We clean hospitals under contract, and we run and repair our own machines.
Our night staff can no longer cover the corridors, so we want a self-driving floor cleaning robot.

1. In one pass it sweeps, scrubs, dries and dust-mops a path 520 mm wide. It also disinfects the floor without chemicals, with people nearby.
2. It carries 22 L of clean water and takes up 15 L of dirty water.
3. It drives at up to 1.2 m/s and cleans for 4.5 hours on a charge.
4. It passes a 700 mm opening with at least 50 mm free on each side, and turns on the spot within 900 mm. It is at most 750 mm long, and parks under a worktop 620 mm high.
5. It weighs at most 80 kg with empty tanks. One person can push a dead machine with 200 N.
6. It crosses door strips 5 mm high.
7. With full tanks and at full speed, it stands still within 1 m of an emergency stop. It must never go down a stair.
8. It works indoors on wet floors, to IP43.
9. It charges at our present docks: 10 A at 24 V nominal, through two sprung contacts 134 mm apart and 171 mm above the floor. They reach 60 mm out of the dock, and each needs a flat face of 30 x 8 mm.
10. It uses the 580 x 90 mm pocket mop pads that our laundry handles.
11. Staff clean or change brushes, squeegee, dirt container, mop and filters without tools. Our technicians do all other repairs with hand tools.
12. We expect 1,200 machines a year.
13. The maker has a general machine-building shop with sheet metal, machining, welding and assembly, and regular suppliers of castings, forgings, plastics, rubber, profiles, springs, coatings and circuit boards.

**Design reasoning**

**What the loads come to**

The heaviest case is a machine refilled before it was drained: 22 + 15 = 37 kg of water. On an 80 kg machine that makes 117 kg; my own budget is 70 kg dry, so 107 kg. The mop pad fixes the width at 580, which leaves 60 on each side of a 700 opening.

**Five jobs in 650 mm**

From the front come sweep roller, scrub roller, squeegee, drive wheels, mop and lamp. The floor is thus dry before the drive wheels reach it, and the mop and the 222 nm lamp work on a dry floor. Disc brushes are the alternative. Two discs for a 520 path are 260 across, and they still need a sweeper ahead. Two 60 mm rollers share a hood about 160 long, so discs would add well over 100 mm and use up the length limit.

Rollers cost width at their ends. Belt guards, caps and their thumb screws reach 251 from the middle with rollers 416 long. Rollers of 520 would make the head about 606 wide, over the 600 that the doorway allows. I keep 416 and let the squeegee reach further out, to gather the water.

A 5 mm steel deck, 205 above the floor, divides the machine: running gear and battery below, tanks and electronics above. An aluminium bulkhead keeps the boards away from the tanks.

**Grip without losing the level**

The chassis stands on two 50 mm omni wheels close behind the squeegee and two casters at the back. A 50 mm caster with 18 trail sweeps a circle of 86; an omni wheel needs only its own 50. The hub-motor wheels ride on upright profile rails and are sprung down. On a swinging arm, driving and braking would change the wheel load; a vertical slide avoids that. Each spring is squeezed 30 mm at 4.6 N/mm, about 140 N. With the wheel unit's own weight of about 40 N, each wheel bears on the floor with about 180 N.

At 117 kg, accelerating at 0.6 m/s² takes 70 N and rolling about 23 N. Head, squeegee and mop press with roughly 115 N and drag with about 58 N. The sum is 151 N, or 6.2 N m per wheel at a radius of 82.5 mm. Steady running takes 3.3 N m. The motors give 5.5 rated and 16 peak. Grip is 2 x 180 x 0.5 = 180 N, so the floor limits the drive before the motors do.

Each hub has a spring-applied brake of 5 N m. Together they give 10 / 0.0825 = 121 N: enough to stop the machine, and still possible to push against.

**A head that rests on the floor**

Two folded arms, 112 between pins, carry the head as a parallelogram and keep it level. A 500 N self-locking actuator lifts about 80 N of head and squeegee by 25 mm. A rigid link would press the brushes into every high spot. The actuator's upper pin therefore rides in 20 mm slots, and at work the actuator runs 8 past the floor. The head lies there by its weight and can follow 8 down and 12 up.

The scrub motor gives 150 W at 3,000 rpm, or 0.48 N m. A 16 to 45 tooth belt makes that 1.3 N m. With the whole 70 N of the head on one roller, friction of 0.5 needs 70 x 0.5 x 0.03 = 1.05 N m. The sweeper's 60 W motor gives about 0.5 N m, which half that weight already takes. How the weight splits must be measured, and a larger motor fitted if the sweeper bears more.

The hood is an aluminium extrusion, because its shroud must follow the sweep roller at 2.5 mm along the full length. It carries dirt over the roller into the dust box.

Squeegee and mop each hang on two guide rods, are sprung down, and are lifted by an eccentric of 11 throw. The squeegee's raised springs and weight come to about 80 N, which needs at most 80 x 0.011 = 0.9 N m from a 2 N m worm gearmotor.

**Two tanks, one of them under suction**

One tank with a flexible partition would save room, but suction on the dirty side would pull the partition across. I use two rigid HDPE tanks, rotationally moulded because they are large, hollow and needed in small numbers.

Dirty water must rise to a pipe mouth 452 above the floor, which takes 4.4 kPa. The blower gives 15 kPa, and a blocked squeegee puts all of it on the recovery tank. As a long clamped plate about 146 wide, a 6 mm wall sees 0.5 x 0.015 x (146/6)² = 4.4 MPa. For lasting load I allow 6 MPa; 5 mm would reach 6.4. Deep upright beads stiffen front and back. The clean tank is vented, so its 4 mm walls, 260 high inside, bear only water: 0.3 x 0.0026 x (260/4)² = 3.3 MPa. A changeover valve gives the same blower to the dust box.

**Plates, covers and bought parts**

At 1,200 a year, deck, keel, battery pan, brackets and arms are laser-cut and folded steel: no tooling, and changes are easy. Covers are ABS mouldings with 3 mm walls, drafted along their pull, with slides only for side windows. The dust box is polycarbonate. Motors, slides, bearings, pump, valves, blower and sensors are bought, so technicians can order them by description.

**Power, stopping and wiring**

A 25.6 V, 40 Ah pack is close to the dock's 24 V nominal, and at 10 A charges in about 4 hours. The nickel-plated copper plates stand about 36 behind the bumper, within the contacts' 60 mm reach. The stop button drops two relays, which feed the wheels and all the cleaning drives.

Two lasers look 10 degrees down and meet the floor about 0.8 m ahead of the lip. When one of them loses it, the controller drops the wheels' relay. Battery, wheel and brush cables pass the deck through one grommet; charging leads, small drives and signals use the others. Cables to the head and wheels are tied on the frame and then hang free.

**Building and opening it**

The deck takes the posts, then the pan with wheels, mop lift and battery, then the keel. Lip, band, bulkhead and head follow, then tanks, top plate, blower, shells, flanks and lid. Rollers, squeegee, dust box and mop go in last. Rollers slide out sideways behind caps held by thumb screws. The squeegee has two thumb screws, the dust box snaps onto a rail, and magnets hold the mop. The battery comes out backward once flanks and rear shell are off. The tanks need the top plate off, which is the price of clamping them without straps.

**Check against the brief**

1. Path of 520: missed by the rollers, 416 long with tufts over about 402. The blades reach the full 520; would the buyer accept 402 for the brushes? Mopping is 580. Disinfecting: missed over most of the width, since the lamp's window is 112 wide and only 31 above the floor. The dose is missed too: at 1.2 m/s all 15 W would give 15 / (11.2 x 120) = 0.011 J/cm², but excimer lamps turn only a few per cent into light, and bacteria take several mJ/cm². It needs a far slower pass, to be agreed with the buyer, or stronger lamps and more battery. Four such lamps side by side, 528 wide once their ears give way to another mount, must span the path from a longer tail, since the casters block the present row. Their stray light beside the machine is to be measured too.
2. Clean water: an estimated 21.9 L to the brim, just short. Dirty water: missed, at about 14.5 L to the brim, and the float shuts at about 13 L. Both tanks and the float must rise into the 70 left under the worktop.
3. 1.2 m/s: met, at 139 rpm. Run time: 1,024 Wh / 205 W = 5.0 h, but only if the average stays at 205 W, since brushes and blower at full rating take 460 W. 4.5 h allows 228 W; brushes (1.05 N m x 112 rad/s = 117 W) and driving (81 N x 1.2 m/s = 97 W) leave 14 W for blower and lamps: missed. A second 40 Ah must go into the longer tail, where its room is still to be laid out. The two allow 455 W and charge in 8 h. With four lamps at 15 W, 181 W are left for blower, electronics and motor losses, so the blower must run below its 250 W; the draw is to be tested.
4. Opening: met, 60 each side. Turning: met, just under 800 of 900. Length 650 of 750 and height 550 of 620: met. A tail 100 longer ends 396 behind the drive axle; if it is at most 400 wide there, it turns within 2 x √(396² + 200²) = 887.
5. Mass: met, 70 kg. A second pack and three more lamps add 9.5 + 3 x 0.7 = 11.6 kg, over the 10 left. Deck and top plate must therefore be aluminium, about 5 kg instead of 14. That leaves 7 kg for the longer tail and taller tanks; the plates' stiffness is to be checked. Pushing: met with the cleaning units raised, at 121 N plus 23 N of rolling at 117 kg. If it dies with everything down, 58 N of drag makes that 202 N: just missed. Staff therefore pull the mop off first. Head and squeegee make up about 80 of the 115 N on the floor, so the mop presses with 35 N and drags with 17 N. Without it 185 N remain, too near 200 on assumed friction to call met. The push is to be tested; if it fails, the brakes need a hand release.
6. Door strips: from rest, an omni wheel needs 0.75 of its load to climb 5 mm. With full tanks that is about 300 N against 180 N of grip: missed. Larger casters would not fit in the 72 under the battery. The controller therefore lets a machine stopped at a strip back off 0.1 m, over floor that it has just crossed, and take a run: 117 kg x 0.6 m/s² x 0.1 m = 7 J, against 400 N x 5 mm = 2 J to lift either pair of small wheels. The squeegee's end plates hang 3 above the floor, so the controller must also raise head and squeegee first. Rolling over them is to be tested.
7. Stopping: 121 N on 117 kg, which the changes may bring, gives 0.70 m, plus 0.12 m for a delay of 0.1 s. Met on a dry floor; a wet one is to be tested. At a stair ahead, the lasers' 0.8 m and the 0.3 m from lip to omni wheels leave 1.1 m. Looking 15 degrees down, they would leave 0.8 m, just short of the 0.82 m that the brakes need. Normal slowing at 0.6 m/s² takes 1.2 m, which is why the lasers drop the relay. Less the 0.12 m of delay, 0.98 m takes 117 x 1.2² / (2 x 0.98) = 86 N, or a grip of 86 / 360 = 0.24. If a wet floor gives less, the front lasers must look further still. In reverse, only the rear depth camera could see a stair. So this need is missed, and both cases are to be tested. The tail's laser must be turned down, see past the wet braking distance and drop the relay too.
8. IP43: missed against solids, since the head's actuator passes the deck through a 44 mm hole with 4 mm or more of open gap round it. Bellows there and seals round the tank fittings, the cables and the deck's edge must close the deck. Battery, motors, pump, valves, lamp and some sensors hang below it, and must each be ordered to IP43. The speaker grilles have slots 0.9 high, since a 1 mm wire must not get in. Spraying water is to be tested.
9. Dock: met in fit and current. Whether its charging voltage suits a lithium pack is to be tested; if not, the power board needs a converter.
10. Mop pad: met, at 580 x 90.
11. Daily parts without tools: met. New squeegee blades need a hex key. Most other repairs need only hand tools, but the screen, the light strips and many sensors are bonded in: missed there. Screws or clips must replace the glue, with gaskets that keep spray out.
12. 1,200 a year: the processes suit it, and the maker: sheet metal, machining and assembly are his, the rest comes from suppliers.

The other weak spot is the ends of the recovery tank's beads, where stress may pass 6 MPa locally. A suction test must settle it.

**Stairs and long shifts come first**

The model below doesn't have the changes that are still to come. The tail's laser, the tests of stairs, door strips and pushing, battery, tanks, lamps, the longer tail, the aluminium plates, seals and the buyer's answers on brushes and disinfecting hold up release. So do the clips, which alter the covers' moulds.

design.py (build123d, millimetres) builds the pieces and their assembly, and ends with product, the parts list, where each made piece names the folder of its shop programs. Its other words: bodies: what moves as one, the first standing still; joins: how the copies of a body hold; joints: a tree, each at 0 in the pose drawn; stops: copies that meet at the end of a range; loops: pins that close a linkage; couples: gears, screws, belts and cables; followers: pushed along until they touch; rolls: how it runs on the floor; springs: their two ends; cables: drawn only; order: each copy with the way it comes from, and how far; show: about six seconds of the product at work; along: threaded on before the wire is fixed; carries: the load of its use; yearly: how many are made in a year; spec: the ratings, loads, sizes and flows of such a product; drives: what moves each axis. Part 1 of 5:

FILE: design.py
"""Floor cleaning robot: sweeps, scrubs, dries, mops and irradiates. The front is -y."""
import math
from functools import cache

from build123d import *


# Skin
WALL, SEAM = 3, 0.5
SHELL_SEAM_Y, LIP_SEAM_Y, LID_SEAM_Y = 95, -100, 150
RIM_Z, RIM_BAND, CROWN_Z, CROWN_Y = 495, 9, 550, 33
HULL_ROWS = [(125, 247, -281, 336, 1.0), (417, 232, -226, 333, 0.88), (495, 228, -271, 332, 0.76)]  # z, half width, nose, tail, fullness of the nose
FLANK_PROUD = ((40, 16), (440, 10))  # z, how far the silver stands off the black
SKIRT_Z, NOTCH_Y, NOTCH_Z = 40, 118, 60
FLANK_EDGE = [(-140, 175), (-100, 189), (-78, 212), (-61, 255), (-31, 340), (-14, 380), (10, 409), (45, 430), (93, 445), (158, 456), (216, 462), (260, 452), (284, 422), (293, 365),
    (298, 250), (304, 10)]
FLANK_CREASE = [(-140, 160), (-94, 174), (-66, 203), (-49, 250), (-18, 335), (-1, 371), (20, 394), (51, 411), (97, 424), (160, 435), (212, 441), (247, 433), (267, 410), (276, 362),
    (281, 250), (287, 10)]
FLANK_INSET = [(-72, 174), (-62, 196), (-44, 240), (-8, 338), (9, 373), (36, 394), (90, 412), (153, 425), (205, 431), (238, 422), (256, 395), (260, 335), (248, 273), (222, 222),
    (182, 185), (128, 162), (60, 155), (-10, 154), (-48, 155), (-66, 160)]
FLARE = [  # the wheel arch: its root on the flank, its shoulder, its edge
    ((251, -130, 134), (267, -130, 128), (275, -130, 90)), ((253, -100, 134), (267, -100, 128), (275, -100, 90)), ((255, -59, 136), (268, -62, 129), (276, -70, 90)),
    ((257, -29, 128), (269, -36, 120), (277, -55, 85)), ((259, -11, 109), (269, -18, 102), (278, -45, 73)), ((264, 29, 40), (270, 22, 40), (280, -24, 42)),
        ((266, 45, 12), (271, 39, 12), (281, -8, 15))]
FLANK_POCKET = ((264, [(-86, 147), (62, 147), (16, 209), (-45, 237)], 18), (241, [(-42, 186), (-14, 186), (-10, 210), (-38, 210)], 4))  # x, corners, radius
FLANK_SCREW, FLANK_LASER = (143, 442), (238, -26, 198)
LIP_Z = 90
LIP_STATIONS = [  # angle from the side, reach of the edge, its lean, heights of shoulder, root, crease and top
    (0, 274, 7, 128, 134, 172, 189), (8, 277, 6, 124, 133, 163, 177), (16, 285, 5, 118, 131, 155, 172), (24, 296, 3, 110, 129, 150, 169), (32, 296, 1, 105, 128, 146, 166),
    (42, 274, 1, 104, 127, 143, 162), (52, 250, 1, 104, 126, 141, 159), (64, 228, 1, 104, 126, 140, 156), (77, 215, 1, 104, 126, 140, 155), (90, 211, 1, 104, 126, 140, 154)]
LIP_TOWERS, UNDER_BAND = [(214, -112), (160, -208)], 3.5  # what is screwed under the band is this thick, so that the screws end inside the deck
SLOT_Z, SLOT_TOP = 208, 247
SLOT_WALL, SLOT_BLEND = [(45, -192), (250, -72)], 60  # the back wall of the lidar slot
STRIP_Z, STRIP_END_Y, TAIL_STRIP_Y, STRIP_DEPTH, STRIP_WALL = 481, -156, 268, 5, 2.6
GRILLE_X, GRILLE_Z, GRILLE_PITCH = 97, 228, 7.5
LIDAR_Y, LIDAR_D = -225, 48
CAMERA_Z, CAMERA_Y, TAIL_CAMERA_Y = 451, -224, 318
CAMERA_EARS, CAMERA_SEAT = [(26, -18), (-26, -18)], 8  # from the middle of its face
SONAR_FRONT, SONAR_SIDE, SONAR_TAIL = (163, -180, 337), (198, -146, 309), (45, 340)
SONAR_SIDE_ANGLE, SONAR_D = 45, 16
POD_AT, POD_ANGLE, POD_LEAN, POD_DEPTH = (117, -260, 157), 20, 0.18, 15
LASER_DIP = 10  # the pods' lasers look down: their lines meet the floor 0.8 m ahead of the lip, and miss it at a stair
PLATE_X, PLATE_Z, PLATE_Y, CONTACT = 67, 171, -277, (30, 8, 36)
HOLDER, HOLDER_PITCH, TERMINAL_SLEEVE, TERMINAL_HOLE = (30, 14, 35.5), 19, (4.2, 6), 6.3
HOLDER_Y = PLATE_Y + CONTACT[2] + HOLDER[1] / 2
SCREEN_Y, SCREEN_Z, SCREEN_TILT = 246, 518, 13
STOP_Y, STOP_Z, STOP_HOLE, EAR_HOLE, TAIL_LASER_Z = 320, 380, 22.5, 13, 150
LID_AXIS, HINGE_X, LID_BOSS_Z, LID_GRIP = (176, 528), 52, 530, 2  # the lid's nose overhangs by LID_GRIP, for the fingertips
SWITCH_Y, SWITCH_Z, SWITCH_D = 331, 290, 19
PANEL_SCREWS, LID_LAP = [(150, 178), (122, 284)], 3  # the rear top panel reaches under the lid by LID_LAP
DRAIN_PORT, DRAIN_Y, DRAIN_HOLE = (-160, 163), 310, 36  # where the drain hose is parked in the rear shell

# Chassis
DECK_Z, DECK_T, TOP_Z, TOP_T, FLOOR_Z, PLATE_T = 205, 5, 487, 4, 72, 3
UNDER_DECK, UNDER_TOP, ON_FLOOR = DECK_Z - DECK_T, TOP_Z - TOP_T, FLOOR_Z + PLATE_T
FLANK_TABS = [(221, -69), (207, 238)]
FRONT_TAB, FRONT_TAB_W, TAIL_TAB, TAIL_FOOT, EAR_X = (90, -220), 40, (108, 307), (110, 316), 220
SHELL_EAR, SHELL_EAR_W = (80, 250), 24  # y and z of the front shell's lower screws, under the flanks
BAND_SCREW, LINER_SCREW = (182, -98), (60, -171)
KEEL_X, KEEL_Y, KEEL_SCREWS = 78, (-50, 100), [(90, 5), (90, 85)]
PAN_X, PAN_Y, PAN_T, PAN_SCREWS = 186, (120, 305), 6, [(204, 140), (204, 204)]
ON_PAN = FLOOR_Z + PAN_T
POSTS, POST_D, POST_THREAD = [(207, 75), (72, 309)], 12, (12, 16)  # tapped and drilled depth
BULKHEAD_Y, BULKHEAD_T, BULKHEAD_FEET, BULKHEAD_TOPS = -80, 2, [(55, -94), (-55, -94)], [(0, -94), (150, -94)]
BATTERY, BATTERY_Y, BATTERY_SCREWS, PAD_T, FOAM_T = (280, 160, 118), 225, [(95, 200), (95, 290)], 2, 12
CLINCH_HOLE, CLINCH_BODY = {4: 5.4, 5: 6.4}, {4: 7.9, 5: 8.7}
LOOM_WAYS, TAIL_WAY, TOP_WAYS, LOOM_HOLE, WAY_HOLE = [(104, -119), (139, -99)], (30, 307), [(55, -215), (50, 301)], 32, 18  # where cables pass the deck and the top plate
TAPE_LEAD, BUMPER_LEAD, BLOWER_LEAD, SOCKET = (20, 490), (-108, 94), (15, 26), 2  # the sensors' keyed sockets stand out by SOCKET

# Running gear
WHEEL_D, WHEEL_W, WHEEL_X, AXLE_Y = 165, 47, 188, 40
HUB_SCREWS = [(60 * math.cos(math.radians(a)), 60 * math.sin(math.radians(a))) for a in range(20, 360, 60)]
WHEEL_TRAVEL, RAIL, CARRIAGE, SLIDE_AT, SLIDE_HEIGHT = 9, (42, 9.5, 94), (60, 74), (85, 120), 16  # wide profile rail of size 15; each wheel goes straight up and down
RAIL_SCREWS, CARRIAGE_PITCH = [(SLIDE_AT[0], SLIDE_AT[1] + v) for v in (-20, 5, 30)], (45, 35)
ARM_X, ARM_T, ARM_TOP, ARM_BEND = PAN_X - PAN_T - SLIDE_HEIGHT, 6, 128, 10
SPRING_AT, GUIDE_Z, WHEEL_SPRING_FREE = (130, 28), 105, 102  # 4.6 N/mm: with its own weight a wheel bears on the floor with 180 N
CASTERS, CASTER_D, CASTER_TRAIL, CASTER_PITCH = [(135, 268), (-135, 268)], 50, 18, 38
OMNI_Y, OMNI_D, OMNI_W, OMNI_T, OMNI_SCREWS = -15, 50, 26, 5, [(-10, 92), (20, 92)]  # omni wheels need no room to swivel, and stand close behind the squeegee

HEAD_Y, ROLLER_Y, ROLLER_D, ROLLER_X, HOOD_X, HOOD_Z, HOOD_HALF = -146, 46, 60, 208, 212, 66, 82
ROLLER_Z, END_X = ROLLER_D / 2, HOOD_X + PLATE_T
MOTOR_Z, MOTOR_D, MOTOR_PCD, GUARD_X, GUARD_R, BELT_X = 82, 50, 25, 250, (19, 25.7), 229.3
PULLEY_R, BELT_W, BELT_BACK = (7.25, 21.1), 15, 1.3  # 3MGT, 16 and 45 teeth
HOOD_PORTS, RAIL_AT, DRIP_AT, THUMB_AT = [(-75, 60.5), (75, 60.5), (0, 18)], (77, 71), (9, 45), (-ROLLER_Y, 76)
RAIL_D, DRIP_TUBE, JET_D, PIN_SEAT, CAP_PEGS = 6, (10, 5), 0.6, (7.97, 14), [(THUMB_AT[0] + u, THUMB_AT[1]) for u in (-14, 14)]
SHROUD_R, SHROUD_FOOT, BELT_SLOT = ROLLER_D / 2 + 2.5, (-18, -35), 1.2
GUARD_SCREW, GUARD_SEAT = (0.58 * ROLLER_Y, MOTOR_Z + 0.58 * (ROLLER_Z - MOTOR_Z)), END_X + 3.3
GUARD_PEG, GUARD_PEG_D = (-17.2, MOTOR_Z), 3
LATCH_AT, LATCH_X, LATCH_T = HOOD_PORTS[2], 240, 2
BOX_X, BOX_Y, BOX_Z, BOX_HOOKS, HOOK_T = 214, (-228.2, -272, -298), (15, 49.5), (-209, -115, 0, 115, 209), 5
BOX_STEP, BOX_SEAM_X, GRIP_AT, GRIP_T = (5, 1.5), 203, (-243, 35), 5
DUST_FILTER, DUST_X, DUST_PORT, NOTCH_R = (130, 30, 8), 57.5, (86, 15.5, 7.5), 3.5  # the port is a notch in the hood's front edge
DUCT_T, DUCT_Y, DUCT_SPIGOT, DUCT_TOP, DUCT_SCREWS = 1.8, (-73.5, -41), (80, -57), 94, [(DUST_X + u, -58) for u in (-51, 51)]
TOWER_SCREWS, INLET_X, INLET_Z, INLET_ARM = [(55, -30), (55, 30)], 16, 88, 17
DIP = 3  # how far squeegee and mop can go on below the floor's level, so that they press on it
SINK, HEAD_FLOAT = 8, 20  # at work the actuator runs on by SINK, and its pin rides in slots: the head lies on the floor by its weight, and follows it
LIFT, LIFT_ARM, LIFT_Z, LIFT_PIN_D, ACTUATOR_LENGTH, LIFT_WEB_Z = 25, 112, (138, 174), 10, 170, -17.5
PIN_GROUND, CLIP_GROOVE = LIFT_PIN_D - 0.05, (8, 1.1, 3.5)  # DIN 6799: the groove's diameter and width, and its far side from the tip
LIFT_ANGLE = math.degrees(math.asin(LIFT / 2 / LIFT_ARM))
LIFT_Y, HEAD_PIN_Z = HEAD_Y + LIFT_ARM * math.cos(math.radians(LIFT_ANGLE)), [z - LIFT / 2 for z in LIFT_Z]
ACTUATOR_Z, YOKE_X, YOKE_Y, YOKE_FOOT = HEAD_PIN_Z[1] + ACTUATOR_LENGTH, 40, -169, (57, -139)
SLEEVE, SLEEVE_EYE, SLEEVE_BORE = (26, 32, 40), (21.3, 11), PIN_GROUND - 0.1  # the eye is measured from its front face and its foot, and is pressed onto the pin

# Squeegee and mop, each lifted by an eccentric
THROW, CAM_R, CAM_T, STIRRUP_T, STIRRUP_BACK = 11, 18, 8, 2, 8.5
ROD_D, ROD_LENGTH, SQUEEGEE_SPRING_FREE, MOP_SPRING_FREE = 8, 100, 50, 60
BLOCK, BLOCK_AXIS, BLOCK_PITCH, BLOCK_Z, FLANGE_PITCH = (34, 22, 58), 11, (24, 42), 82, 24  # long linear ball bearings of size 8, in a block and with a flange
SQUEEGEE_Y, SQUEEGEE_X, SQUEEGEE_Z, BEAM_W, BEAM_TOP, BLADE_T, STRIP_T, END_T = -54.5, 260, 36, 11, 8, 2, 1.5, 4
BLADE_SCREWS, BLADE_SCREW_Z = [-232, -160, -55, 55, 160, 232], 31
SQUEEGEE_BAR_T, SQUEEGEE_SCREW_X = 6, 243
SQUEEGEE_GUIDE_X, SQUEEGEE_CAM_Z, STIRRUP_SCREW, SHELF_SCREWS = 168, 93, 25, [(50, 61), (190, 61)]
NOZZLE_X, NOZZLE_SLOT, NOZZLE_SCREW, NOZZLE_SPIGOT = 126, (44, 7), 29.5, (8.5, 34)  # its spigot stands back from the slot, and is this high
ON_BAR = SQUEEGEE_Z + SQUEEGEE_BAR_T
MOP_Y, MOP_WIDTH, MOP_DEPTH, MOP_Z, MOP_T, CARRIER_T = 170, 580, 90, 13, 23, 6
MOP_GUIDE_X, MOP_CAM, MOP_MAGNETS, MOP_MOUNT_SCREWS = 160, (241.5, 38), [(60, MOP_Y), (130, MOP_Y)], [(20, 256), (-55, 256)]
MOP_SOCKET = 8  # the heads of the rods' screws stand in the carrier, and take the mop's drag
MOP_BAR_Z = MOP_Z + MOP_T
FLOOR_ANGLE, MOP_CAM_ANGLE = (math.degrees(math.asin((z + DIP) / THROW - 1)) for z in (0, MOP_Z))  # of an eccentric, from level
GEARMOTOR_HOLES = [(x, y) for x in (-9, 24) for y in (-9, 9)]  # 370 size worm gearmotor

# Water, air and electrics
TANK_Z, TANK_WALL, TANK_DRAFT, NECK_Z = (DECK_Z + PAD_T, UNDER_TOP - FOAM_T * 0.7), 4, 1, 500  # the foam over the tanks takes up their scatter of 3 each way
RECOVERY_WALL, RECOVERY_DRAFT, TANK_FILLET = 6, 0.5, 3  # the recovery tank stands under the blower's suction; the tanks' edges have this radius inside
HATCH_AT, HATCH_D, FILLER_AT, FILLER_D, NECK_PLAY = (122, -10), 108, (112, 124), 68, 6
STANDPIPES, PIPE_D, PIPE_BORE, PIPE_Z, DRAIN_AT, DRAIN_Z, OUTLET_AT = [(NOZZLE_X, -37), (-116, -28)], 25, 21, (184, 452), (DRAIN_PORT[0], 46), 184, (0, 106)
BOSS_D, BOSS_FLANGE, BOSS_HOLE, CUFF, ELBOW_ARM = 31, 38, 44, 14, 22  # spin-weld fittings, and the deck's holes round them
FLOAT_D, FLOAT_PITCH, FLOAT_SEAT, FLOAT_RISE = 32, 38, 6, 30
TRAY_Z, TRAY_T, OVERFLOW_AT, OVERFLOW_WAY = 498, 2.5, (-67, 69), (-50, 35)
TANK_PADS, TOP_PADS, LEVEL_SENSORS = [(0, -36), (0, 32), (-80, 152), (100, 250)], [(-110, 130), (0, 255)], [(0, 0), (-30, 125)]
BLOWER_AT, BLOWER_Z, FILTER_Z, CUP_NECK, CAP_RIM, CUP_EARS, VALVE_AT = (-102, -138), 348, 446, 115, -0.5, 63, (-116, -116, 166)
EXHAUST_ANGLE, EXHAUST_R, EXHAUST_Z, EXHAUST_AT, EXHAUST_HOLE, TAILPIPE_Z = 152, 77, 464, (-155, -100), 28, (130, 225)
VALVE_SCREWS = [(16, -16), (-16, 16)]
RING_CORD, RING_GAP, RING_GROOVE, RING_Z = 3, 2.5, 4.1, 2.4  # O-rings are squeezed by a sixth
RING_LEAD = (0.5, 1.4)  # width and depth of the lead-in at the blower housing's mouth
PUMP_AT, SOLENOID_AT, LAMP_AT, COMPUTER_AT, SERVO_AT = (-18, 76), (54, 76), (0, 291), (35, -155), (5, 325)
LID_MAGNET, LID_MAGNET_Z, BOX_SWITCH, SWITCH_HOLES, REED_END = (0, -228), 499, (-156, HEAD_Y - 68), [(-7, 8), (7, 8)], 9
LID_SWITCH = (LID_MAGNET[0] - REED_END, LID_MAGNET[1])  # the lid's magnet stands upright over one end of its reed
SWITCH_MAGNET, MAGNET_RIB = (10, 6), 1.6  # diameter and length
BOX_MAGNET = (BOX_SWITCH[0] - SWITCH_MAGNET[1] / 2, BOX_Y[0] - 6, HOOD_Z - 7.7)  # the face that is bonded; the box's magnet lies parallel to its reed
BOARD, BOARD_T, BOARD_HOLES, BOARD_AT, BOARD_GAP = (140, 100), 1.6, [(x, y) for x in (-65, 65) for y in (-45, 45)], [(128, 300), (128, 412)], 8
POWER_SOCKETS = {"battery": (-27, -40), "wheels": (-50, 25), "scrub": (-31, 28), "sweep": (-19, 28), "blower": (-4, 28), "link": (8, 43), "plates": (22, 25), "computer": (34, 42), "stop": (48, 42)}
CONTROL_SOCKETS = {
    "link": (8, -42), "head": (-48, -41), "squeegee": (-27, -41), "mop": (32, -41), "pump": (-61, -26), "water valve": (-61, -13), "air valve": (-61, 0), "lamp": (-61, 13), "servo": (-61, 29),
    "computer": (-50, 42), "front bus": (-36, 42), "low bus": (-22, 42), "rear bus": (-8, 42), "front light": (5, 42), "tail light": (17, 42), "lid": (29, 42), "dust box": (41, 42),
        "bumper": (52, 42)}

ADD, CUT, KEEP = Mode.ADD, Mode.SUBTRACT, Mode.INTERSECT
X, Y, Z = Vector(1, 0, 0), Vector(0, 1, 0), Vector(0, 0, 1)
SIDES = (1, -1)
HOME = Location()


def both(points):
    """Points and their mirror images across x = 0."""
    return [(side * p[0], *p[1:]) for p in points for side in SIDES]


def outline(half):
    """A closed symmetric outline from its +x half."""
    return [*half, *((-p[0], *p[1:]) for p in reversed(half) if p[0])]


def shape(corners, radius=0):
    """A polygon with rounded corners; a third number in a corner is its own radius."""
    with BuildSketch() as sketch:
        with BuildLine():
            Polyline(*(c[:2] for c in corners), close=True)
        make_face()
        for c in corners:
            if r := c[2] if len(c) > 2 else radius:
                fillet(sketch.vertices().sort_by_distance((*c[:2], 0))[0], r)
    face = sketch.sketch.face()
    return face if face.normal_at().Z > 0 else -face


def rect(u0, u1, v0, v1, radius=0):
    return shape([(u0, v0), (u1, v0), (u1, v1), (u0, v1)], radius)


def disc(d, u=0, v=0):
    return Pos(u, v) * Face(Wire.make_circle(d / 2))


def slot(length, width, u=0, v=0):
    return link((u - (length - width) / 2, v), (u + (length - width) / 2, v), width / 2)


def link(a, b, ra, rb=None):
    """Two circles and their common tangents."""
    rb = ra if rb is None else rb
    a, b = Vector(*a), Vector(*b)
    way = (b - a).normalized()
    left, right = (way.rotate(Axis.Z, -s * math.degrees(math.acos((ra - rb) / (b - a).length))) for s in SIDES)
    return Face(Wire([Edge.make_line(a + left * ra, b + left * rb), Edge.make_three_point_arc(b + left * rb, b + way * rb, b + right * rb),
                      Edge.make_line(b + right * rb, a + right * ra), Edge.make_three_point_arc(a + right * ra, a - way * ra, a + left * ra)]))


def across(axis, at):
    """The sketch plane square to an axis: (y, z) for X, (x, z) for Y, (x, y) for Z."""
    return {"X": Plane.YZ.offset(at), "Y": Plane.XZ.offset(-at), "Z": Plane.XY.offset(at)}[axis]


def prism(face, axis, start, end):
    return Solid.extrude(across(axis, start) * face, {"X": X, "Y": Y, "Z": Z}[axis] * (end - start))


def taper(axis, *levels):
    """A ruled solid through (place, face) pairs along an axis."""
    return Solid.make_loft([(across(axis, at) * face).outer_wire() for at, face in levels], ruled=True)


def rod(d, axis, start, end, u=0, v=0):
    return prism(disc(d, u, v), axis, start, end)


def cone(d0, d1, axis, start, end, u=0, v=0):
    way = {"X": X, "Y": Y, "Z": Z}[axis] * math.copysign(1, end - start)
    return Solid.make_cone(d0 / 2, d1 / 2, abs(end - start), Plane(across(axis, start).from_local_coords((u, v, 0)), z_dir=way))


def block(x0, x1, y0, y1, z0, z1):
    return prism(rect(x0, x1, y0, y1), "Z", z0, z1)


def rounded(solid, end, radius=1):
    """A solid with the edges at one end rounded: the tip of a mould's core."""
    return solid.fillet(radius, solid.edges().group_by(Axis((0, 0, 0), end))[-1])


def holes(d, axis, start, end, places):
    return [rod(d, axis, start, end, *p) for p in places]


def smooth(points, periodic=False):
    """A spline with its points at even parameters, so that two of them rule a fair surface."""
    return Edge.make_spline([Vector(p) for p in points], parameters=list(range(len(points) + periodic)), periodic=periodic)


def between(x, a, b):
    """The values at x on the straight line through rows a and b, whose first entries are x."""
    return [u + (v - u) * (x - a[0]) / (b[0] - a[0]) for u, v in zip(a[1:], b[1:])]


def ring_of(radius, count, first=0, u=0, v=0):
    return [(u + radius * math.cos(a := math.radians(first + 360 * k / count)), v + radius * math.sin(a)) for k in range(count)]


def grid(at, du, dv):
    """Four places (or two, or one) spaced du by dv about a middle."""
    return sorted({(at[0] + a * du / 2, at[1] + b * dv / 2) for a in SIDES for b in SIDES})


def about(at, places):
    return [(at[0] + u, at[1] + v) for u, v in places]


def bent(path, t, radius=None):
    """The section of a sheet t thick along its middle line; its bends have an inside radius of t, unless one is given."""
    radius = radius or t
    points = [Vector(*p) for p in path]
    ways = [(b - a).normalized() for a, b in zip(points, points[1:])]
    faces = []
    for side in SIDES:
        normals = [Z.cross(w) * side * t / 2 for w in ways]
        corners = [(*tuple(p + (a + b) / (1 + u.dot(v)))[:2], radius if u.cross(v).Z * side > 0 else radius + t) for p, a, b, u, v in zip(points[1:], normals, normals[1:], ways, ways[1:])]
        faces.append([tuple(points[0] + normals[0])[:2], *corners, tuple(points[-1] + normals[-1])[:2]])
    return shape(faces[0] + faces[1][::-1])


def section_of(corners):
    """Half the section of a round piece, as (radius, z), ready to revolve about z."""
    return Plane.XZ * shape(corners)


def looking(way, at, places):
    """Places on the plane across an axis, with their z along "+X", "-Z" and so on."""
    z_dir = {"X": X, "Y": Y, "Z": Z}[way[1]] * int(way[0] + "1")
    return [Plane(across(way[1], at).from_local_coords((*p, 0)), Y if way[1] == "X" else X, z_dir).location for p in places]


def outward(x, places):
    """The same places on both sides, looking out."""
    return looking("+X", x, places) + looking("-X", -x, places)


# ---------------------------------------------------------------- skin

def hull_point(t, z, inset=0, proud=False):
    """The body's outline at height z: t runs from the nose (-1) by the +x side (0) to the tail (1)."""
    half, nose, tail, full = between(z, *(HULL_ROWS[:2] if z < HULL_ROWS[1][0] or proud else HULL_ROWS[1:]))
    if proud:
        half, nose = half + between(z, *FLANK_PROUD)[0], nose - 5
    poles = [(1, 0), (0.989, 0.4), (0.97, 0.67), (full, 1), (0, 1)] if t < 0 else [(1, 0), (0.97, 0.5), (0.87, 1), (0.78, 1), (0, 1)]
    u, v = (sum(math.comb(4, k) * abs(t) ** k * (1 - abs(t)) ** (4 - k) * p[i] for k, p in enumerate(poles)) for i in (0, 1))
    return Vector(u * (half - inset), SHELL_SEAM_Y + v * ((nose + inset if t < 0 else tail - inset) - SHELL_SEAM_Y), z)


def hull_where(passed, z, inset=0, proud=False):
    """The first point from the nose at which passed(point) holds."""
    low, high = -1, 1
    for _ in range(30):
        middle = (low + high) / 2
        low, high = (low, middle) if passed(hull_point(middle, z, inset, proud)) else (middle, high)
    return hull_point(low, z, inset, proud)


def hull_x(y, z, proud=False):
    return hull_where(lambda p: p.Y > y, z, proud=proud).X


def hull_arc(end, z, inset=0, proud=False):
    side = [hull_point(end * k / 10, z, inset, proud) for k in range(11)]
    return [*side, *(Vector(-p.X, p.Y, z) for p in side[-2::-1])]


def hull_wire(z, inset=0):
    return Wire([smooth(hull_arc(-1, z, inset)), smooth(hull_arc(1, z, inset)[::-1])])


@cache
def hull(inset=0, low=30, high=505):
    """The black body as one solid, smaller all round by inset."""
    return Solid.make_loft([hull_wire(z, inset) for z in (low, *(r[0] for r in HULL_ROWS[1:2] if low < r[0] < high), high)], ruled=True)


def fair_wire(nose, tail):
    """An outline through a front and a rear row of points, without a kink where they meet."""
    edges = []
    for points in (nose, tail[::-1]):
        way = Y * (points[1].Y - points[0].Y)
        edges.append(Edge.make_spline(points, [way, -way], parameters=list(range(len(points))), scale=False))
    return Wire(edges)


def camera_window(grow=0):
    return link((-30, CAMERA_Z), (30, CAMERA_Z), 6.8 + grow)


def laser_window(grow=0):
    return rect(-9 - grow, 9 + grow, -9 - grow, 9 + grow, 1.5 + grow)


def facing(at, angle):
    """A place whose -y looks out of the body, turned by angle toward the nearer side."""
    return Location(at, (0, 0, math.copysign(angle, at[0])))


def strip_zone(end, grow=0):
    """Side view of a light strip's recess: end is -1 at the nose, 1 at the tail."""
    y = (STRIP_END_Y if end < 0 else TAIL_STRIP_Y) - end * grow
    return prism(shape([(end * 400, STRIP_Z - grow - (2.6 if end < 0 else 1.4)), (y + end * 3, STRIP_Z - grow, 8 + grow), (y - end * 3, 520), (end * 400, 520)]), "X", -300, 300)


def camera_pocket(end, grow=0):
    y = (CAMERA_Y if end < 0 else TAIL_CAMERA_Y) - end * grow
    reach = 42 if end < 0 else 22
    return taper("Y", (y, link((-30, CAMERA_Z), (30, CAMERA_Z), 9 + grow)), (y + end * reach, link((-40, CAMERA_Z - 14), (40, CAMERA_Z - 14), 30 + grow * 1.2)))


def sonar_pockets(grow=0):
    """The four oval pockets; the outer pair have slanted floors, so that their sensors look sideways."""
    x, y, z = SONAR_FRONT
    inner = taper("Y", (y + grow, link((x - 12, z), (x + 3, z), 11 + grow)), (y - 60, link((x - 20, z), (x + 4, z), 15 + grow)))
    x, y, z = SONAR_SIDE
    outer = taper("Y", (y + 40, link((x, z), (x + 12, z), 11 + grow)), (y - 60, link((x - 3, z), (x + 13, z), 15 + grow)))
    outer &= facing(SONAR_SIDE, SONAR_SIDE_ANGLE) * block(-100, 100, -150, grow, -50, 50)
    return [s for p in (inner, outer.solid()) for s in (p, p.mirror(Plane.YZ))]


@cache
def shell_body(end, inset=0):
    """The front (-1) or rear (1) shell's outside with its recesses, or the room that lies inset behind it."""
    with BuildPart() as body:
        add(hull(inset, 30 + inset, 505 + inset))
        add(strip_zone(end, inset) - hull(STRIP_DEPTH + inset, 440, 530), mode=CUT)
        add(camera_pocket(end, inset), mode=CUT)
        if end < 0:
            add(sonar_pockets(inset), mode=CUT)
        else:
            add(cone(50 + 2 * inset, 66 + 2 * inset, "Y", STOP_Y - inset, 342, 0, STOP_Z), mode=CUT)  # guards the stop button
            add(cone(26 + 2 * inset, 34 + 2 * inset, "Y", SWITCH_Y - inset, 342, 0, SWITCH_Z), mode=CUT)  # and the main switch
            add(cone(47 + 2 * inset, 56 + 2 * inset, "Y", DRAIN_Y - inset, 342, *DRAIN_PORT), mode=CUT)  # and the drain cock
    return body.part


def shell_zone(end):
    """Side view of a shell; the flanks hide its lower edge."""
    y = SHELL_SEAM_Y + end * SEAM
    corners = [(-300, SLOT_TOP), (-81, SLOT_TOP), (-95, SLOT_Z + SEAM), (-62, SLOT_Z + SEAM), (-56, 236), (y, 236)] if end < 0 else [(360, SKIRT_Z + 6), (280, SKIRT_Z + 6), (262, 236), (y, 236)]
    return prism(shape([*corners, (y, RIM_Z), (corners[0][0], RIM_Z)]), "X", -300, 300)


def ledge(at, z, angle, width=18):
    """A drafted ledge that runs from a wall to just past its screw, toward angle."""
    root, tip = (rect(-width / 2 - d, width / 2 + d, 0.04 - d, WALL - 0.04 + d) for d in (0.58, -0.07))
    return Location((*at, z), (0, 0, angle)) * taper("X", (-60, root), (7, tip))


def tab(at, z, angle):
    """A ledge with a slot that opens toward angle."""
    return ledge(at, z, angle) - Location((*at, z), (0, 0, angle)) * prism(link((0, 0), (12, 0), 2.25, 2.6), "Z", -2, 6)


def ear_line():
    """Foot and head of the middle of a deck's ear, as (x, z)."""
    y, z = SHELL_EAR
    return [(hull_where(lambda p: p.Y > y - SHELL_EAR_W / 2, v, WALL).X - DECK_T / 2 - 0.03, v) for v in (DECK_Z - DECK_T / 2, z + 9)]


def shell_ears():
    """Where the front shell's lower screws sit on its outside, looking out."""
    y, z = SHELL_EAR
    foot, head = (Vector(x, y, v) for x, v in ear_line())
    place = Plane((hull_x(y, z), y, z), Y, Y.cross(head - foot)).location
    return [place, mirrored(place)]


def mirrored(place):
    """The same place on the other side, for a part that is symmetric about its own x = 0."""
    plane, flip = Plane(place), lambda v: Vector(-v.X, v.Y, v.Z)
    return Plane(flip(plane.origin), -flip(plane.x_dir), flip(plane.z_dir)).location


def camera_place(end):
    return Pos(0, CAMERA_Y + WALL, CAMERA_Z) if end < 0 else Location((0, TAIL_CAMERA_Y - WALL, CAMERA_Z), (0, 0, 180))


def camera_bosses(end):
    """Two bosses behind the camera's recess, with their pilot holes."""
    bosses = [camera_place(end) * cone(7.2, 8, "Y", CAMERA_SEAT, -30, *p) & shell_body(end, WALL / 2) for p in CAMERA_EARS]
    pilots = [camera_place(end) * cone(2.9, 2.2, "Y", CAMERA_SEAT, -30, *p) & shell_body(end, WALL - 0.5) for p in CAMERA_EARS]
    return [boss - pilot for boss, pilot in zip(bosses, pilots)]


def sonar_seats():
    return [facing(p, a) for at, a in ((SONAR_FRONT, 0), (SONAR_SIDE, SONAR_SIDE_ANGLE)) for p in both([at])]


def make_front_shell(drilled=True):
    with BuildPart() as shell:
        add(shell_body(-1))
        add(shell_body(-1, WALL), mode=CUT)
        add(shell_zone(-1), mode=KEEP)
        add([ledge(at, TOP_Z, 90, FRONT_TAB_W) & hull(STRIP_DEPTH + 1, 440, 530) for at in both([FRONT_TAB])] + camera_bosses(-1))
        add([prism(camera_window(0.2), "Y", CAMERA_Y - 1, CAMERA_Y + 5), rod(4, "Y", -275, -255, *TAPE_LEAD)], mode=CUT)
        add([seat * rod(SONAR_D + 0.25, "Y", -1, 6) for seat in sonar_seats()[:4 if drilled else 2]], mode=CUT)
        if drilled:
            add(holes(4.5, "Z", TOP_Z - 1, TOP_Z + WALL + 1, both([FRONT_TAB])) + [ear * rod(4.8, "Z", -WALL - 1, 1) for ear in shell_ears()], mode=CUT)
    return shell.part


def make_rear_shell(drilled=True):
    with BuildPart() as shell:
        add(shell_body(1))
        add(shell_body(1, WALL), mode=CUT)
        add(shell_zone(1), mode=KEEP)
        add([tab(at, TOP_Z, -90) & hull(STRIP_DEPTH + 1, 440, 530) for at in both([TAIL_TAB])])
        add([tab(at, UNDER_DECK - WALL, -90) & hull(1) for at in both([TAIL_FOOT])] + camera_bosses(1))
        add(rod(DRAIN_HOLE, "Y", DRAIN_Y - WALL, DRAIN_Y, *DRAIN_PORT), mode=CUT)
        add([prism(camera_window(0.2), "Y", TAIL_CAMERA_Y - 5, TAIL_CAMERA_Y + 1), rod(4, "Y", 318, 335, *TAPE_LEAD)], mode=CUT)
        add([*holes(SONAR_D + 0.25, "Y", 320, 345, both([SONAR_TAIL])), rod(SWITCH_D + 0.3, "Y", 320, 345, 0, SWITCH_Z)], mode=CUT)
        add(prism(Pos(0, TAIL_LASER_Z) * laser_window(0.2), "Y", 320, 345), mode=CUT)
        if drilled:
            add(rod(STOP_HOLE, "Y", STOP_Y - WALL, STOP_Y, 0, STOP_Z), mode=CUT)  # IEC 60947-5-1 panel hole, 22 mm
            add([rod(EAR_HOLE, "X", side * 210, side * 240, *FLANK_SCREW) for side in SIDES], mode=CUT)
    return shell.part


def light_layer(end, outer, inner, margin):
    with BuildPart() as layer:
        add(hull(outer, 440, 530))
        add(hull(inner, 430, 540), mode=CUT)
        add(strip_zone(end, -margin), mode=KEEP)
        add(block(-300, 300, -400, 400, RIM_Z - margin, 600), mode=CUT)
    return layer.part


def make_light_strip():
    return light_layer(-1, 0, STRIP_WALL, 0.2)


def make_tail_light():
    return light_layer(1, 0, STRIP_WALL, 0.2)


def slot_wall(shift):
    (x0, y0), (x1, y1) = SLOT_WALL
    return outline([(x0, y0 + shift, SLOT_BLEND - shift), (x1, y1 + shift * 1.15), (x1, -330)])


def slot_room(grow, floor):
    """The lidar's slot; its roof falls toward the back, for draft."""
    top = SLOT_TOP + grow
    return prism(shape([(-330, top + 1.2), (-60, top - 1.6), (-60, floor), (-330, floor)]), "X", -300, 300) & prism(shape(slot_wall(grow)), "Z", 100, 300)


def grille_holes():
    rows = [(k + row % 2 / 2, row) for row in range(-5, 6) for k in range(-3, 3)]
    return both([(GRILLE_X + u * GRILLE_PITCH, GRILLE_Z + v * 2.8) for u, v in rows if math.hypot(u * GRILLE_PITCH, v * 2.8) < 20])


def make_slot_liner():
    with BuildPart() as liner:
        add(slot_room(WALL, SLOT_Z))
        add(slot_room(0, SLOT_Z - 10), mode=CUT)
        add(hull(WALL + 0.15), mode=KEEP)
        add([prism(link((x - 2, z), (x + 2, z), 0.45), "Y", -200, -130) for x, z in grille_holes()], mode=CUT)  # too low for a 1 mm wire
        feet = [tab(at, SLOT_Z, 90) - slot_room(WALL / 2, SLOT_Z - 10) for at in both([LINER_SCREW])]
        add([foot.split(Plane.XY.offset(SLOT_Z)) for foot in feet])
    return liner.part


def pod_outline(grow=0):
    x, _, z = POD_AT
    foot, head, half = 37 + grow * 1.58, 19 + grow * 0.63, 19 + grow
    return shape([(x - foot, z - half), (x + foot, z - half), (x + head, z + half), (x - head, z + half)], 8 + grow)


def pod_place():
    """The middle of the back of the left pod's window, looking out and down along its -y."""
    back, at = pod_plane(POD_DEPTH + 2), Vector(POD_AT[0] - 2, 0, POD_AT[2] + 6)
    return Pos(at + Y * ((back.origin - at).dot(back.z_dir) / back.z_dir.Y)) * Rot(0, 0, POD_ANGLE) * Rot(LASER_DIP, 0, 0)


def pod_openings():
    opening = prism(pod_outline(0.1), "Y", -300, -205)
    return [opening, opening.mirror(Plane.YZ)]


def pod_plane(depth):
    return Plane(Vector(POD_AT) + Y * depth, z_dir=(math.sin(math.radians(POD_ANGLE)), -math.cos(math.radians(POD_ANGLE)), POD_LEAN))


def window_plane(ahead):
    return Plane(pod_place() * Pos(0, -ahead, 0) * Rot(90, 0, 0))


def pod_level(face, plane):
    """An outline seen from the front, laid on one of the pod's slanted planes."""
    return prism(face, "Y", -330, -190).split(plane, keep=Keep.BOTTOM).faces().sort_by(Axis.Y)[0]


def pod_funnel():
    x, _, z = pod_place().position
    faces = pod_level(pod_outline(-1.3), pod_plane(-0.3)), pod_level(rect(x - 11, x + 11, z - 10.4, z + 10.4, 2), window_plane(2))
    return Solid.make_loft([face.outer_wire() for face in faces], ruled=True)


def make_left_pod():
    """A funnel for a line laser."""
    x, _, z = pod_place().position
    with BuildPart() as pod:
        loft([pod_level(pod_outline(0), pod_plane(0)), pod_level(pod_outline(-0.08), pod_plane(6)), pod_level(rect(x - 15, x + 15, z - 13, z + 12.4, 4), window_plane(0))], ruled=True)
        add(pod_funnel(), mode=CUT)
        add(prism(Pos(x, z) * laser_window(0.8), "Y", -260, -225), mode=CUT)
    return pod.part


def lip_station(row, side):
    """The lip's outer corners on a plane through its middle point: (reach, z) from its edge up to the black band."""
    angle, edge, lean, shoulder, root, crease, top = row
    way = Vector(side * math.cos(math.radians(angle)), -math.sin(math.radians(angle)))

    def reach(z, proud):
        p = hull_where(lambda p: math.degrees(math.atan2(LIP_SEAM_Y - p.Y, p.X)) < angle, z, proud=proud)
        return math.hypot(p.X, p.Y - LIP_SEAM_Y)

    fade = 1 - 0.55 * min(angle / 24, 1) if angle < 42 else 0.45 + 0.55 * (angle - 42) / 48
    swell = [reach(z, False) + (reach(z, True) - reach(z, False)) * fade for z in (root, crease)]
    return Plane((0, LIP_SEAM_Y, 0), way, way.cross(Z)), [(edge, LIP_Z), (edge - lean, shoulder), (swell[0], root), (swell[1], crease), (reach(top, False) + 2, top)]


def round_lip(section):
    """A loft round the lip of section(outer corners)."""
    stations = [lip_station(row, 1) for row in LIP_STATIONS] + [lip_station(row, -1) for row in LIP_STATIONS[-2::-1]]
    return Solid.make_loft([plane * Wire.make_polygon(section(corners)) for plane, corners in stations])


def lip_inside(corners, wall):
    a, b, c, d, e = corners
    return [(a[0] - wall, a[1]), (b[0] - wall * 0.8, b[1] - wall * 0.85), (c[0] - wall, c[1] - wall * 0.75), (d[0] - wall, d[1] - wall * 0.2), (e[0] - wall * 0.85, e[1] - wall),
        (e[0] - 24, e[1] - wall)]


def lip_top(x, y):
    angle = math.degrees(math.atan2(LIP_SEAM_Y - y, abs(x)))
    return next(between(angle, a, b)[-1] for a, b in zip(LIP_STATIONS, LIP_STATIONS[1:]) if angle <= b[0])


def make_lip():
    with BuildPart() as lip:
        add(round_lip(lambda c: [*c, (c[4][0] - 24, c[4][1]), *lip_inside(c, WALL)[::-1]]))
        for x, y in both(LIP_TOWERS):  # hollow towers up to the deck
            foot = lip_top(x, y) - 7
            add(cone(15.5, 14, "Z", foot, UNDER_DECK, x, y))
            add([cone(11, 9.4, "Z", foot - 1, UNDER_DECK - UNDER_BAND, x, y), rod(4.5, "Z", foot, DECK_Z, x, y)], mode=CUT)
        add(pod_openings(), mode=CUT)
        add(prism(link(BUMPER_LEAD, (BUMPER_LEAD[0], LIP_Z - 5), 2.2, 2.5), "X", 260, 285), mode=CUT)  # for the bumper's lead
    return lip.part


def make_right_pod():
    with BuildPart() as pod:
        add(make_left_pod().mirror(Plane.YZ))
    return pod.part


def plate_windows():
    return [block(x - 15.1, x + 15.1, -300, -250, PLATE_Z - 4.1, PLATE_Z + 4.1) for x in (PLATE_X, -PLATE_X)]


def band_zone():
    """All that lies over the lip's top, ahead of the flanks."""
    tops = [plane.from_local_coords((corners[4][0] - 3, corners[4][1] + 0.6)) for plane, corners in (lip_station(row, 1) for row in LIP_STATIONS)]
    with BuildSketch() as side:
        with BuildLine():
            Spline((-300, tops[-1].Z - 1), *((p.Y, p.Z + 0.4) for p in (tops[7], tops[5], tops[3], tops[1], tops[0])))
            Polyline((tops[0].Y, tops[0].Z + 0.4), (LIP_SEAM_Y + 26, tops[0].Z + 4), (LIP_SEAM_Y + 27, SLOT_Z), (-300, SLOT_Z), (-300, tops[-1].Z - 1))
        make_face()
    return prism(side.sketch.face(), "X", -300, 300)


def make_band(drilled=True):
    """The black band under the lidar slot, with the slot's floor."""
    with BuildPart() as band:
        add(hull(0, 140, SLOT_Z))
        add(hull(WALL, 130, DECK_Z), mode=CUT)
        add(band_zone(), mode=KEEP)
        add(prism(shape(outline([(42, -172), (42, -152), (85, -152), (160, -108), (160, -84), (212, -84), (212, -60)])), "Z", DECK_Z - 2, 220), mode=CUT)
        add(cone(LIDAR_D + 6.4, LIDAR_D + 6, "Z", SLOT_Z, SLOT_Z + 3, 0, LIDAR_Y))  # the collar round the lidar
        add([cone(LIDAR_D + 2.4, LIDAR_D + 1.8, "Z", 190, 220, 0, LIDAR_Y), rod(EXHAUST_HOLE + 7, "Z", 190, 220, *EXHAUST_AT), *holes(4.5, "Z", 190, 220, both([BAND_SCREW, LINER_SCREW] if drilled else [BAND_SCREW]))], mode=CUT)
        add(pod_openings() + plate_windows() + [prism(shape([(-81, 150), (-80, UNDER_DECK + 1), (-60, UNDER_DECK + 1), (-60, 150)]), "X", -300, 300)], mode=CUT)
    return band.part


def closed_rail(points, x=None):
    """A rail of the flank, closed round its lower front corner; with x, laid flat there."""
    points = [Vector(p[0] if x is None else x, p[1], p[2]) for p in points]
    corner = Vector((points[0].X + points[-1].X) / 2, points[0].Y, points[-1].Z)
    return Wire([smooth(points), Edge.make_line(points[-1], corner), Edge.make_line(corner, points[0])])


def railed(rails, x0, x1):
    return Solid.make_loft([closed_rail(rails[0], x0), *map(closed_rail, rails), closed_rail(rails[-1], x1)], ruled=True)


def on(a, b, by):
    return [tuple(Vector(p) + (Vector(q) - Vector(p)) * by) for p, q in zip(a, b)]


def silver_hull(inset=0):
    return Solid.make_loft([fair_wire(*([p - X * inset for p in hull_arc(end, z, proud=True)[::2]] for end in (-1, 1))) for z in (5, 490)], ruled=True)


@cache
def flank_face(inset=0):
    """The flank's swelling with its bevel and sensor pocket, as a solid, set back by inset."""
    edge = [(hull_x(y, z) + WALL + 0.6 - inset, y, z) for y, z in FLANK_EDGE]
    crease = [(hull_x(y, z, True) - inset, y, z) for y, z in FLANK_CREASE]
    with BuildPart() as face:
        add(silver_hull(inset))
        add(railed([on(edge, crease, -0.4), on(edge, crease, 1.6)], 150, 300), mode=KEEP)
        add(taper("X", *((x - inset, shape(corners, r)) for x, corners, r in FLANK_POCKET)), mode=CUT)
    return face.part


@cache
def flank_body(inset=0):
    root, shoulder, edge = zip(*FLARE)
    down = [Vector(0, e[1] - s[1], e[2] - s[2]).normalized() * inset for s, e in zip(shoulder, edge)]
    root = [tuple(Vector(p) + d - X * inset * 0.4) for p, d in zip(root, down)]
    shoulder = [tuple(Vector(p) + d * 0.7 - X * inset * 0.85) for p, d in zip(shoulder, down)]
    edge = [tuple(Vector(p) - X * inset) for p in edge]
    with BuildPart() as body:
        add(flank_face(inset))
        add(railed([on(root, shoulder, -0.6), shoulder, on(shoulder, edge, 1.2)], 225, 300))
    return body.part


def flank_zone():
    """Side view of the flank."""
    with BuildSketch() as side:
        add(Face(closed_rail([(0, y, z) for y, z in FLANK_EDGE])).transform_shape(Plane.YZ.forward_transform))
        add(shape([(LIP_SEAM_Y + SEAM, 500), (LIP_SEAM_Y + SEAM, LIP_Z), (-56, LIP_Z, 22), (-23, SKIRT_Z, 14), (NOTCH_Y, SKIRT_Z), (NOTCH_Y, NOTCH_Z, 4), (250, NOTCH_Z + 2, 4),
            (256, SKIRT_Z + 6), (400, SKIRT_Z + 6), (400, 500)]), mode=KEEP)
    return prism(side.sketch.face(), "X", 170, 320)


@cache
def make_left_flank():
    panel = Face(Wire([smooth(FLANK_INSET, True)]))
    seam = panel - Face(Wire([smooth([(110 + (y - 110) * 0.991, 285 + (z - 285) * 0.989) for y, z in FLANK_INSET], True)]))
    with BuildPart() as flank:
        add(flank_body())
        add(flank_zone(), mode=KEEP)
        add(flank_body(WALL), mode=CUT)
        add(prism(seam.face(), "X", 190, 300) - silver_hull(0.7), mode=CUT)  # the seam round the inset panel
        add([tab(at, UNDER_DECK - WALL, 180) & flank_face(WALL / 2) for at in FLANK_TABS])
        add(cone(11.6, 12, "X", EAR_X, EAR_X + 20, *FLANK_SCREW) & flank_face(WALL / 2))
        add([cone(7.4, 7.8, "X", EAR_X + WALL, EAR_X + 22, *FLANK_SCREW), rod(4.5, "X", 200, 260, *FLANK_SCREW)], mode=CUT)
        add(prism(Pos(*FLANK_LASER[1:]) * laser_window(0.2), "X", FLANK_LASER[0] - 1, FLANK_LASER[0] + 4), mode=CUT)
    return flank.part


def make_right_flank():
    with BuildPart() as flank:
        add(make_left_flank().mirror(Plane.YZ))
    return flank.part

def rim_wire(z, inset=0, scale=1):
    def placed(p):
        y = p.Y - LID_GRIP * max(0, (SHELL_SEAM_Y - p.Y) / (SHELL_SEAM_Y - HULL_ROWS[-1][2])) ** 4
        return Vector(p.X * scale, CROWN_Y + (y - CROWN_Y) * scale, z)

    return fair_wire(*([placed(p) for p in hull_arc(end, RIM_Z, inset)[::2]] for end in (-1, 1)))


@cache
def crown(inset=0):
    """The top's vault: the rim's outline, scaled down along a parabola."""
    top = CROWN_Z + 0.4
    return Solid.make_loft([rim_wire(top - inset - (top - RIM_Z - RIM_BAND) * s * s, 0, s) for s in (1.3, 1, 0.7, 0.4, 0.1)])


@cache
def dome(inset=0):
    """Lid and rear top panel as one solid."""
    with BuildPart() as top:
        add(crown(inset))
        add(Solid.make_loft([rim_wire(RIM_Z + 0.2 - inset, inset * 0.75), rim_wire(CROWN_Z + 10, 17 + inset)], ruled=True), mode=KEEP)
    return top.part


def under_vault(boss, x, y):
    """A boss at (x, y), ending in the middle of the top's wall."""
    point, normal = crown(WALL / 2).find_intersection_points(Axis((x, y, 600), -Z))[0]
    return boss.split(Plane(point, z_dir=normal), keep=Keep.BOTTOM)


def hinge_bosses():
    return both([(HINGE_X, LID_SEAM_Y - 18), (HINGE_X, LID_SEAM_Y - 62)])


def make_lid():
    with BuildPart() as lid:
        add(dome())
        add(dome(WALL), mode=CUT)
        add(block(-300, 300, LID_SEAM_Y - 1, 400, 400, 600), mode=CUT)
        for x, y in hinge_bosses():
            add(under_vault(cone(8, 8.6, "Z", LID_BOSS_Z, 560, x, y), x, y))
            add(rod(2.8, "Z", LID_BOSS_Z, LID_BOSS_Z + 10.5, x, y), mode=CUT)
        add(under_vault(cone(14, 14.8, "Z", LID_MAGNET_Z, 540, *LID_MAGNET), *LID_MAGNET))  # holds the switch's magnet
        add([cone(10.3, 10.15, "Z", LID_MAGNET_Z, LID_MAGNET_Z + 6, *LID_MAGNET), cone(8.4, 8.2, "Z", LID_MAGNET_Z, LID_MAGNET_Z + 11, *LID_MAGNET)], mode=CUT)
    return lid.part


def screen_place():
    return Location((0, SCREEN_Y, SCREEN_Z), (-SCREEN_TILT, 0, 0))


def panel_body(inset=0):
    return dome(inset) - screen_place() * taper("Z", (-inset, rect(-84 - inset, 84 + inset, -53 - inset, 53 + inset, 6 + inset)),
        (20, rect(-100 - inset, 100 + inset, -62 - inset, 62 + inset, 14 + inset)))


def seam_layer(inset, front):
    """A strip across the inside of the top, behind the lid's seam."""
    with BuildPart() as layer:
        add(block(-300, 300, front, LID_SEAM_Y + 3.5, RIM_Z + 0.2, 600))
        add(dome(inset), mode=KEEP)
        add(dome(2 * WALL - 0.4), mode=CUT)
    return layer.part


def make_rear_top_panel():
    with BuildPart() as panel:
        add(panel_body())
        add(panel_body(WALL), mode=CUT)
        add(block(-300, 300, -400, LID_SEAM_Y + 1, 400, 600), mode=CUT)
        add([seam_layer(WALL + 0.7, LID_SEAM_Y - 1 - LID_LAP), seam_layer(WALL / 2, LID_SEAM_Y + 1)])  # the lap closes the seam, and leads water off to the sides
        add(block(-78, 78, SCREEN_Y - 46, SCREEN_Y + 46, 500, 560), mode=CUT)  # the screen's window
        for x, y in both(PANEL_SCREWS):  # screw wells
            add(under_vault(taper("Z", (TOP_Z, disc(12.6, x, y)), (545, disc(14.6, x, y))), x, y))
            add([taper("Z", (TOP_Z + WALL, disc(8, x, y)), (548, disc(10, x, y))), rod(4.5, "Z", TOP_Z, 500, x, y)], mode=CUT)
    return panel.part


# ---------------------------------------------------------------- standard parts

BUTTON_HEADS = {3: (5.7, 1.65), 4: (7.6, 2.2), 5: (9.5, 2.75), 6: (10.5, 3.3)}  # ISO 7380
CAP_HEADS = {4: (7, 4), 5: (8.5, 5)}  # ISO 4762


@cache
def screw(d, length, cap=False):
    head, high = (CAP_HEADS if cap else BUTTON_HEADS)[d]
    crown = [(head / 2, high * 0.9), (head * 0.45, high)] if cap else [(head / 2, high * 0.2), (head * 0.42, high * 0.6), (head * 0.24, high)]
    with BuildPart() as part:
        revolve(section_of([(0, -length), (d * 0.39, -length), (d / 2, d * 0.12 - length), (d / 2, 0), (head / 2, 0), *crown, (0, high)]), Axis.Z)
        add(prism(hexagon(d * (0.8 if cap else 0.62)), "Z", high * 0.4, high), mode=CUT)
    return part.part


@cache
def sunk_screw(d, length):
    """ISO 10642; its face is flush with z = 0."""
    with BuildPart() as part:
        revolve(section_of([(0, -length), (d * 0.4, -length), (d / 2, d * 0.1 - length), (d / 2, -0.62 * d), (1.12 * d, 0), (0, 0)]), Axis.Z)
        add(prism(hexagon(d * 0.62), "Z", -0.44 * d, 0), mode=CUT)
    return part.part


def sunk_hole(d, t):
    """For a countersunk screw whose face is flush with z = 0."""
    return round_part((0, -t), (d / 2 + 0.25, -t), (d / 2 + 0.25, 0.25 - 0.62 * d), (1.12 * d, 0), (0, 0))


def hexagon(flats):
    return shape(ring_of(flats / math.sqrt(3), 6))


@cache
def round_part(*corners):
    """A part turned about z from its half section."""
    with BuildPart() as part:
        revolve(section_of(corners), Axis.Z)
    return part.part


def tube(bore, outside, length):
    return round_part((bore / 2, 0), (outside / 2, 0), (outside / 2, length), (bore / 2, length))


def bush(bore, outside, length, flange):
    """A flanged polymer bush; its flange stands on z = 0."""
    return round_part((bore / 2 + 0.02, -length), (outside / 2, -length), (outside / 2, 0), (flange / 2, 0), (flange / 2, 1), (bore / 2 + 0.02, 1))


def tapping_screw():
    return round_part((0, -13), (0.35, -13), (1.75, -10.2), (1.75, 0), (3.3, 0), (3.3, 1.7), (2.25, 2.9), (0, 2.9))


def set_screw(d, length):
    return round_part((0, -length), (d * 0.39, -length), (d / 2, d * 0.11 - length), (d / 2, 0), (0, 0))


def shoulder_screw():
    """ISO 7379, 8 x 30; its shoulder ends at z = 0."""
    with BuildPart() as part:
        revolve(section_of([(0, -11), (3, -11), (3, 0), (4, 0), (4, 30), (6.5, 30), (6.5, 35.5), (0, 35.5)]), Axis.Z)
        add(prism(hexagon(4), "Z", 32.5, 35.5), mode=CUT)
    return part.part


def thumb_screw(length):
    return round_part((0, -length), (2, -length), (2, 0), (4, 0), (4, 5), (7, 5), (7, 9), (0, 9))


def grommet(d, t):
    return round_part((d / 2 - 2, -t - 1.5), (d / 2 - 0.2, -t - 1.5), (d / 2 + 0.8, -t), (d / 2 + 0.15, -t), (d / 2 + 0.15, 0), (d / 2 + 2, 0), (d / 2 + 2, 1.5), (d / 2 - 2, 1.5))


def o_ring(bore):
    with BuildPart() as ring:
        Torus((bore + RING_CORD) / 2, RING_CORD / 2)
    return ring.part


def clinch_nut(d):
    body, shank = CLINCH_BODY[d] / 2, CLINCH_HOLE[d] / 2
    return round_part((d / 2, -0.9), (shank, -0.9), (shank, 0), (body, 0), (body, 2), (d / 2, 2))


def hexagon_nut(d):
    flats, high = {4: (7, 3.2), 6: (10, 5.2)}[d]  # ISO 4032
    with BuildPart() as nut:
        extrude(hexagon(flats) - disc(d), high)
    return nut.part


@cache
def make_e_clip():
    with BuildPart() as clip:
        extrude(disc(16) - disc(8) - shape([(-3.3, 0), (3.3, 0), (3.3, 9), (-3.3, 9)]), 1)
    return clip.part


@cache
def make_axle_nut():
    with BuildPart() as nut:
        extrude(hexagon(24) - disc(16), 8)
    return nut.part


# ---------------------------------------------------------------- chassis

def caster_holes(casters):
    return [p for at in casters for p in grid(at, CASTER_PITCH, CASTER_PITCH)]


def holder_screws():
    return both(grid((PLATE_X, HOLDER_Y), HOLDER_PITCH, 0))


def deck_ear():
    """Bent up to lie against the inside of the front shell."""
    y, (foot, head) = SHELL_EAR[0], ear_line()
    return prism(bent([(foot[0] - 20, foot[1]), foot, head], DECK_T), "Y", y - SHELL_EAR_W / 2, y + SHELL_EAR_W / 2)


def make_deck():
    edge = [(72, -253, 150), (162, -220, 80), (210, -155, 150), (228, -85, 100), (229, -46), (216, -46, 3), (216, -6, 3), (231, -6), (234, 62), (224, 62, 2), (224, 98, 2), (233, 98), (219, 232, 200),
        (186, 300, 60), (135, 325, 100)]
    with BuildPart() as deck:
        extrude(across("Z", UNDER_DECK) * shape(outline(edge)), DECK_T, Z)
        add([deck_ear(), deck_ear().mirror(Plane.YZ)])
        openings = [(0, HEAD_Y, 44), (0, LIDAR_Y, LIDAR_D + 1), (*VALVE_AT[:2], 30), (*EXHAUST_AT, EXHAUST_HOLE), (*OUTLET_AT, 26), (*OVERFLOW_AT, WAY_HOLE), (*TAIL_WAY, WAY_HOLE)]
        openings += [(*p, LOOM_HOLE) for p in LOOM_WAYS] + [(*p, BOSS_HOLE) for p in STANDPIPES] + [(*p, 20.5) for p in LEVEL_SENSORS]
        openings += [(*p, 5.5) for p in both(POSTS)] + [(*p, 4.5) for p in about(VALVE_AT, VALVE_SCREWS)]
        threads = [(*p, 4) for p in both([*LIP_TOWERS, *FLANK_TABS, BAND_SCREW, LINER_SCREW, TAIL_FOOT, (33, LIDAR_Y)]) + BULKHEAD_FEET + holder_screws()]
        threads += [(*p, 5) for p in both([*KEEL_SCREWS, *PAN_SCREWS, YOKE_FOOT, SPRING_AT])]
        add([rod(d, "Z", UNDER_DECK, DECK_Z, x, y) for x, y, d in openings + threads] + [ear * rod(4, "Z", -12, 0) for ear in shell_ears()], mode=CUT)
        add(prism(link(DRAIN_AT, (DRAIN_AT[0], DRAIN_AT[1] + 28), BOSS_HOLE / 2), "Z", UNDER_DECK, DECK_Z), mode=CUT)  # lets the drain's elbow through
    return deck.part


def hat(x, t, flange):
    """The section of a channel x wide each way that hangs under the deck."""
    wall, top, floor = x - t / 2, UNDER_DECK - t / 2, FLOOR_Z + t / 2
    return bent([(x + flange, top), (wall, top), (wall, floor), (-wall, floor), (-wall, top), (-x - flange, top)], t)


def make_keel():
    """Carries the front wheels, the pump and the head's lift arms."""
    with BuildPart() as keel:
        add(prism(hat(KEEL_X, PLATE_T, 20), "Y", *KEEL_Y))
        add(prism(shape([(-60, 60), (-22, 60), (-22, 98, 5), (KEEL_Y[0], 126), (-60, 126)]), "X", -100, 100), mode=CUT)
        add(prism(rect(5, 60, 105, 170, 10), "X", -100, 100), mode=CUT)
        add(holes(LIFT_PIN_D, "X", -100, 100, [(LIFT_Y, z) for z in LIFT_Z]) + holes(CLINCH_HOLE[5], "X", -100, 100, OMNI_SCREWS), mode=CUT)
        add(holes(5.5, "Z", 190, DECK_Z, both(KEEL_SCREWS)), mode=CUT)
        add(holes(4.5, "Z", 70, 80, grid(PUMP_AT, 60, 0) + grid(SOLENOID_AT, 0, 18)) + [rod(14, "Z", 70, 80, *OVERFLOW_WAY)], mode=CUT)
    return keel.part
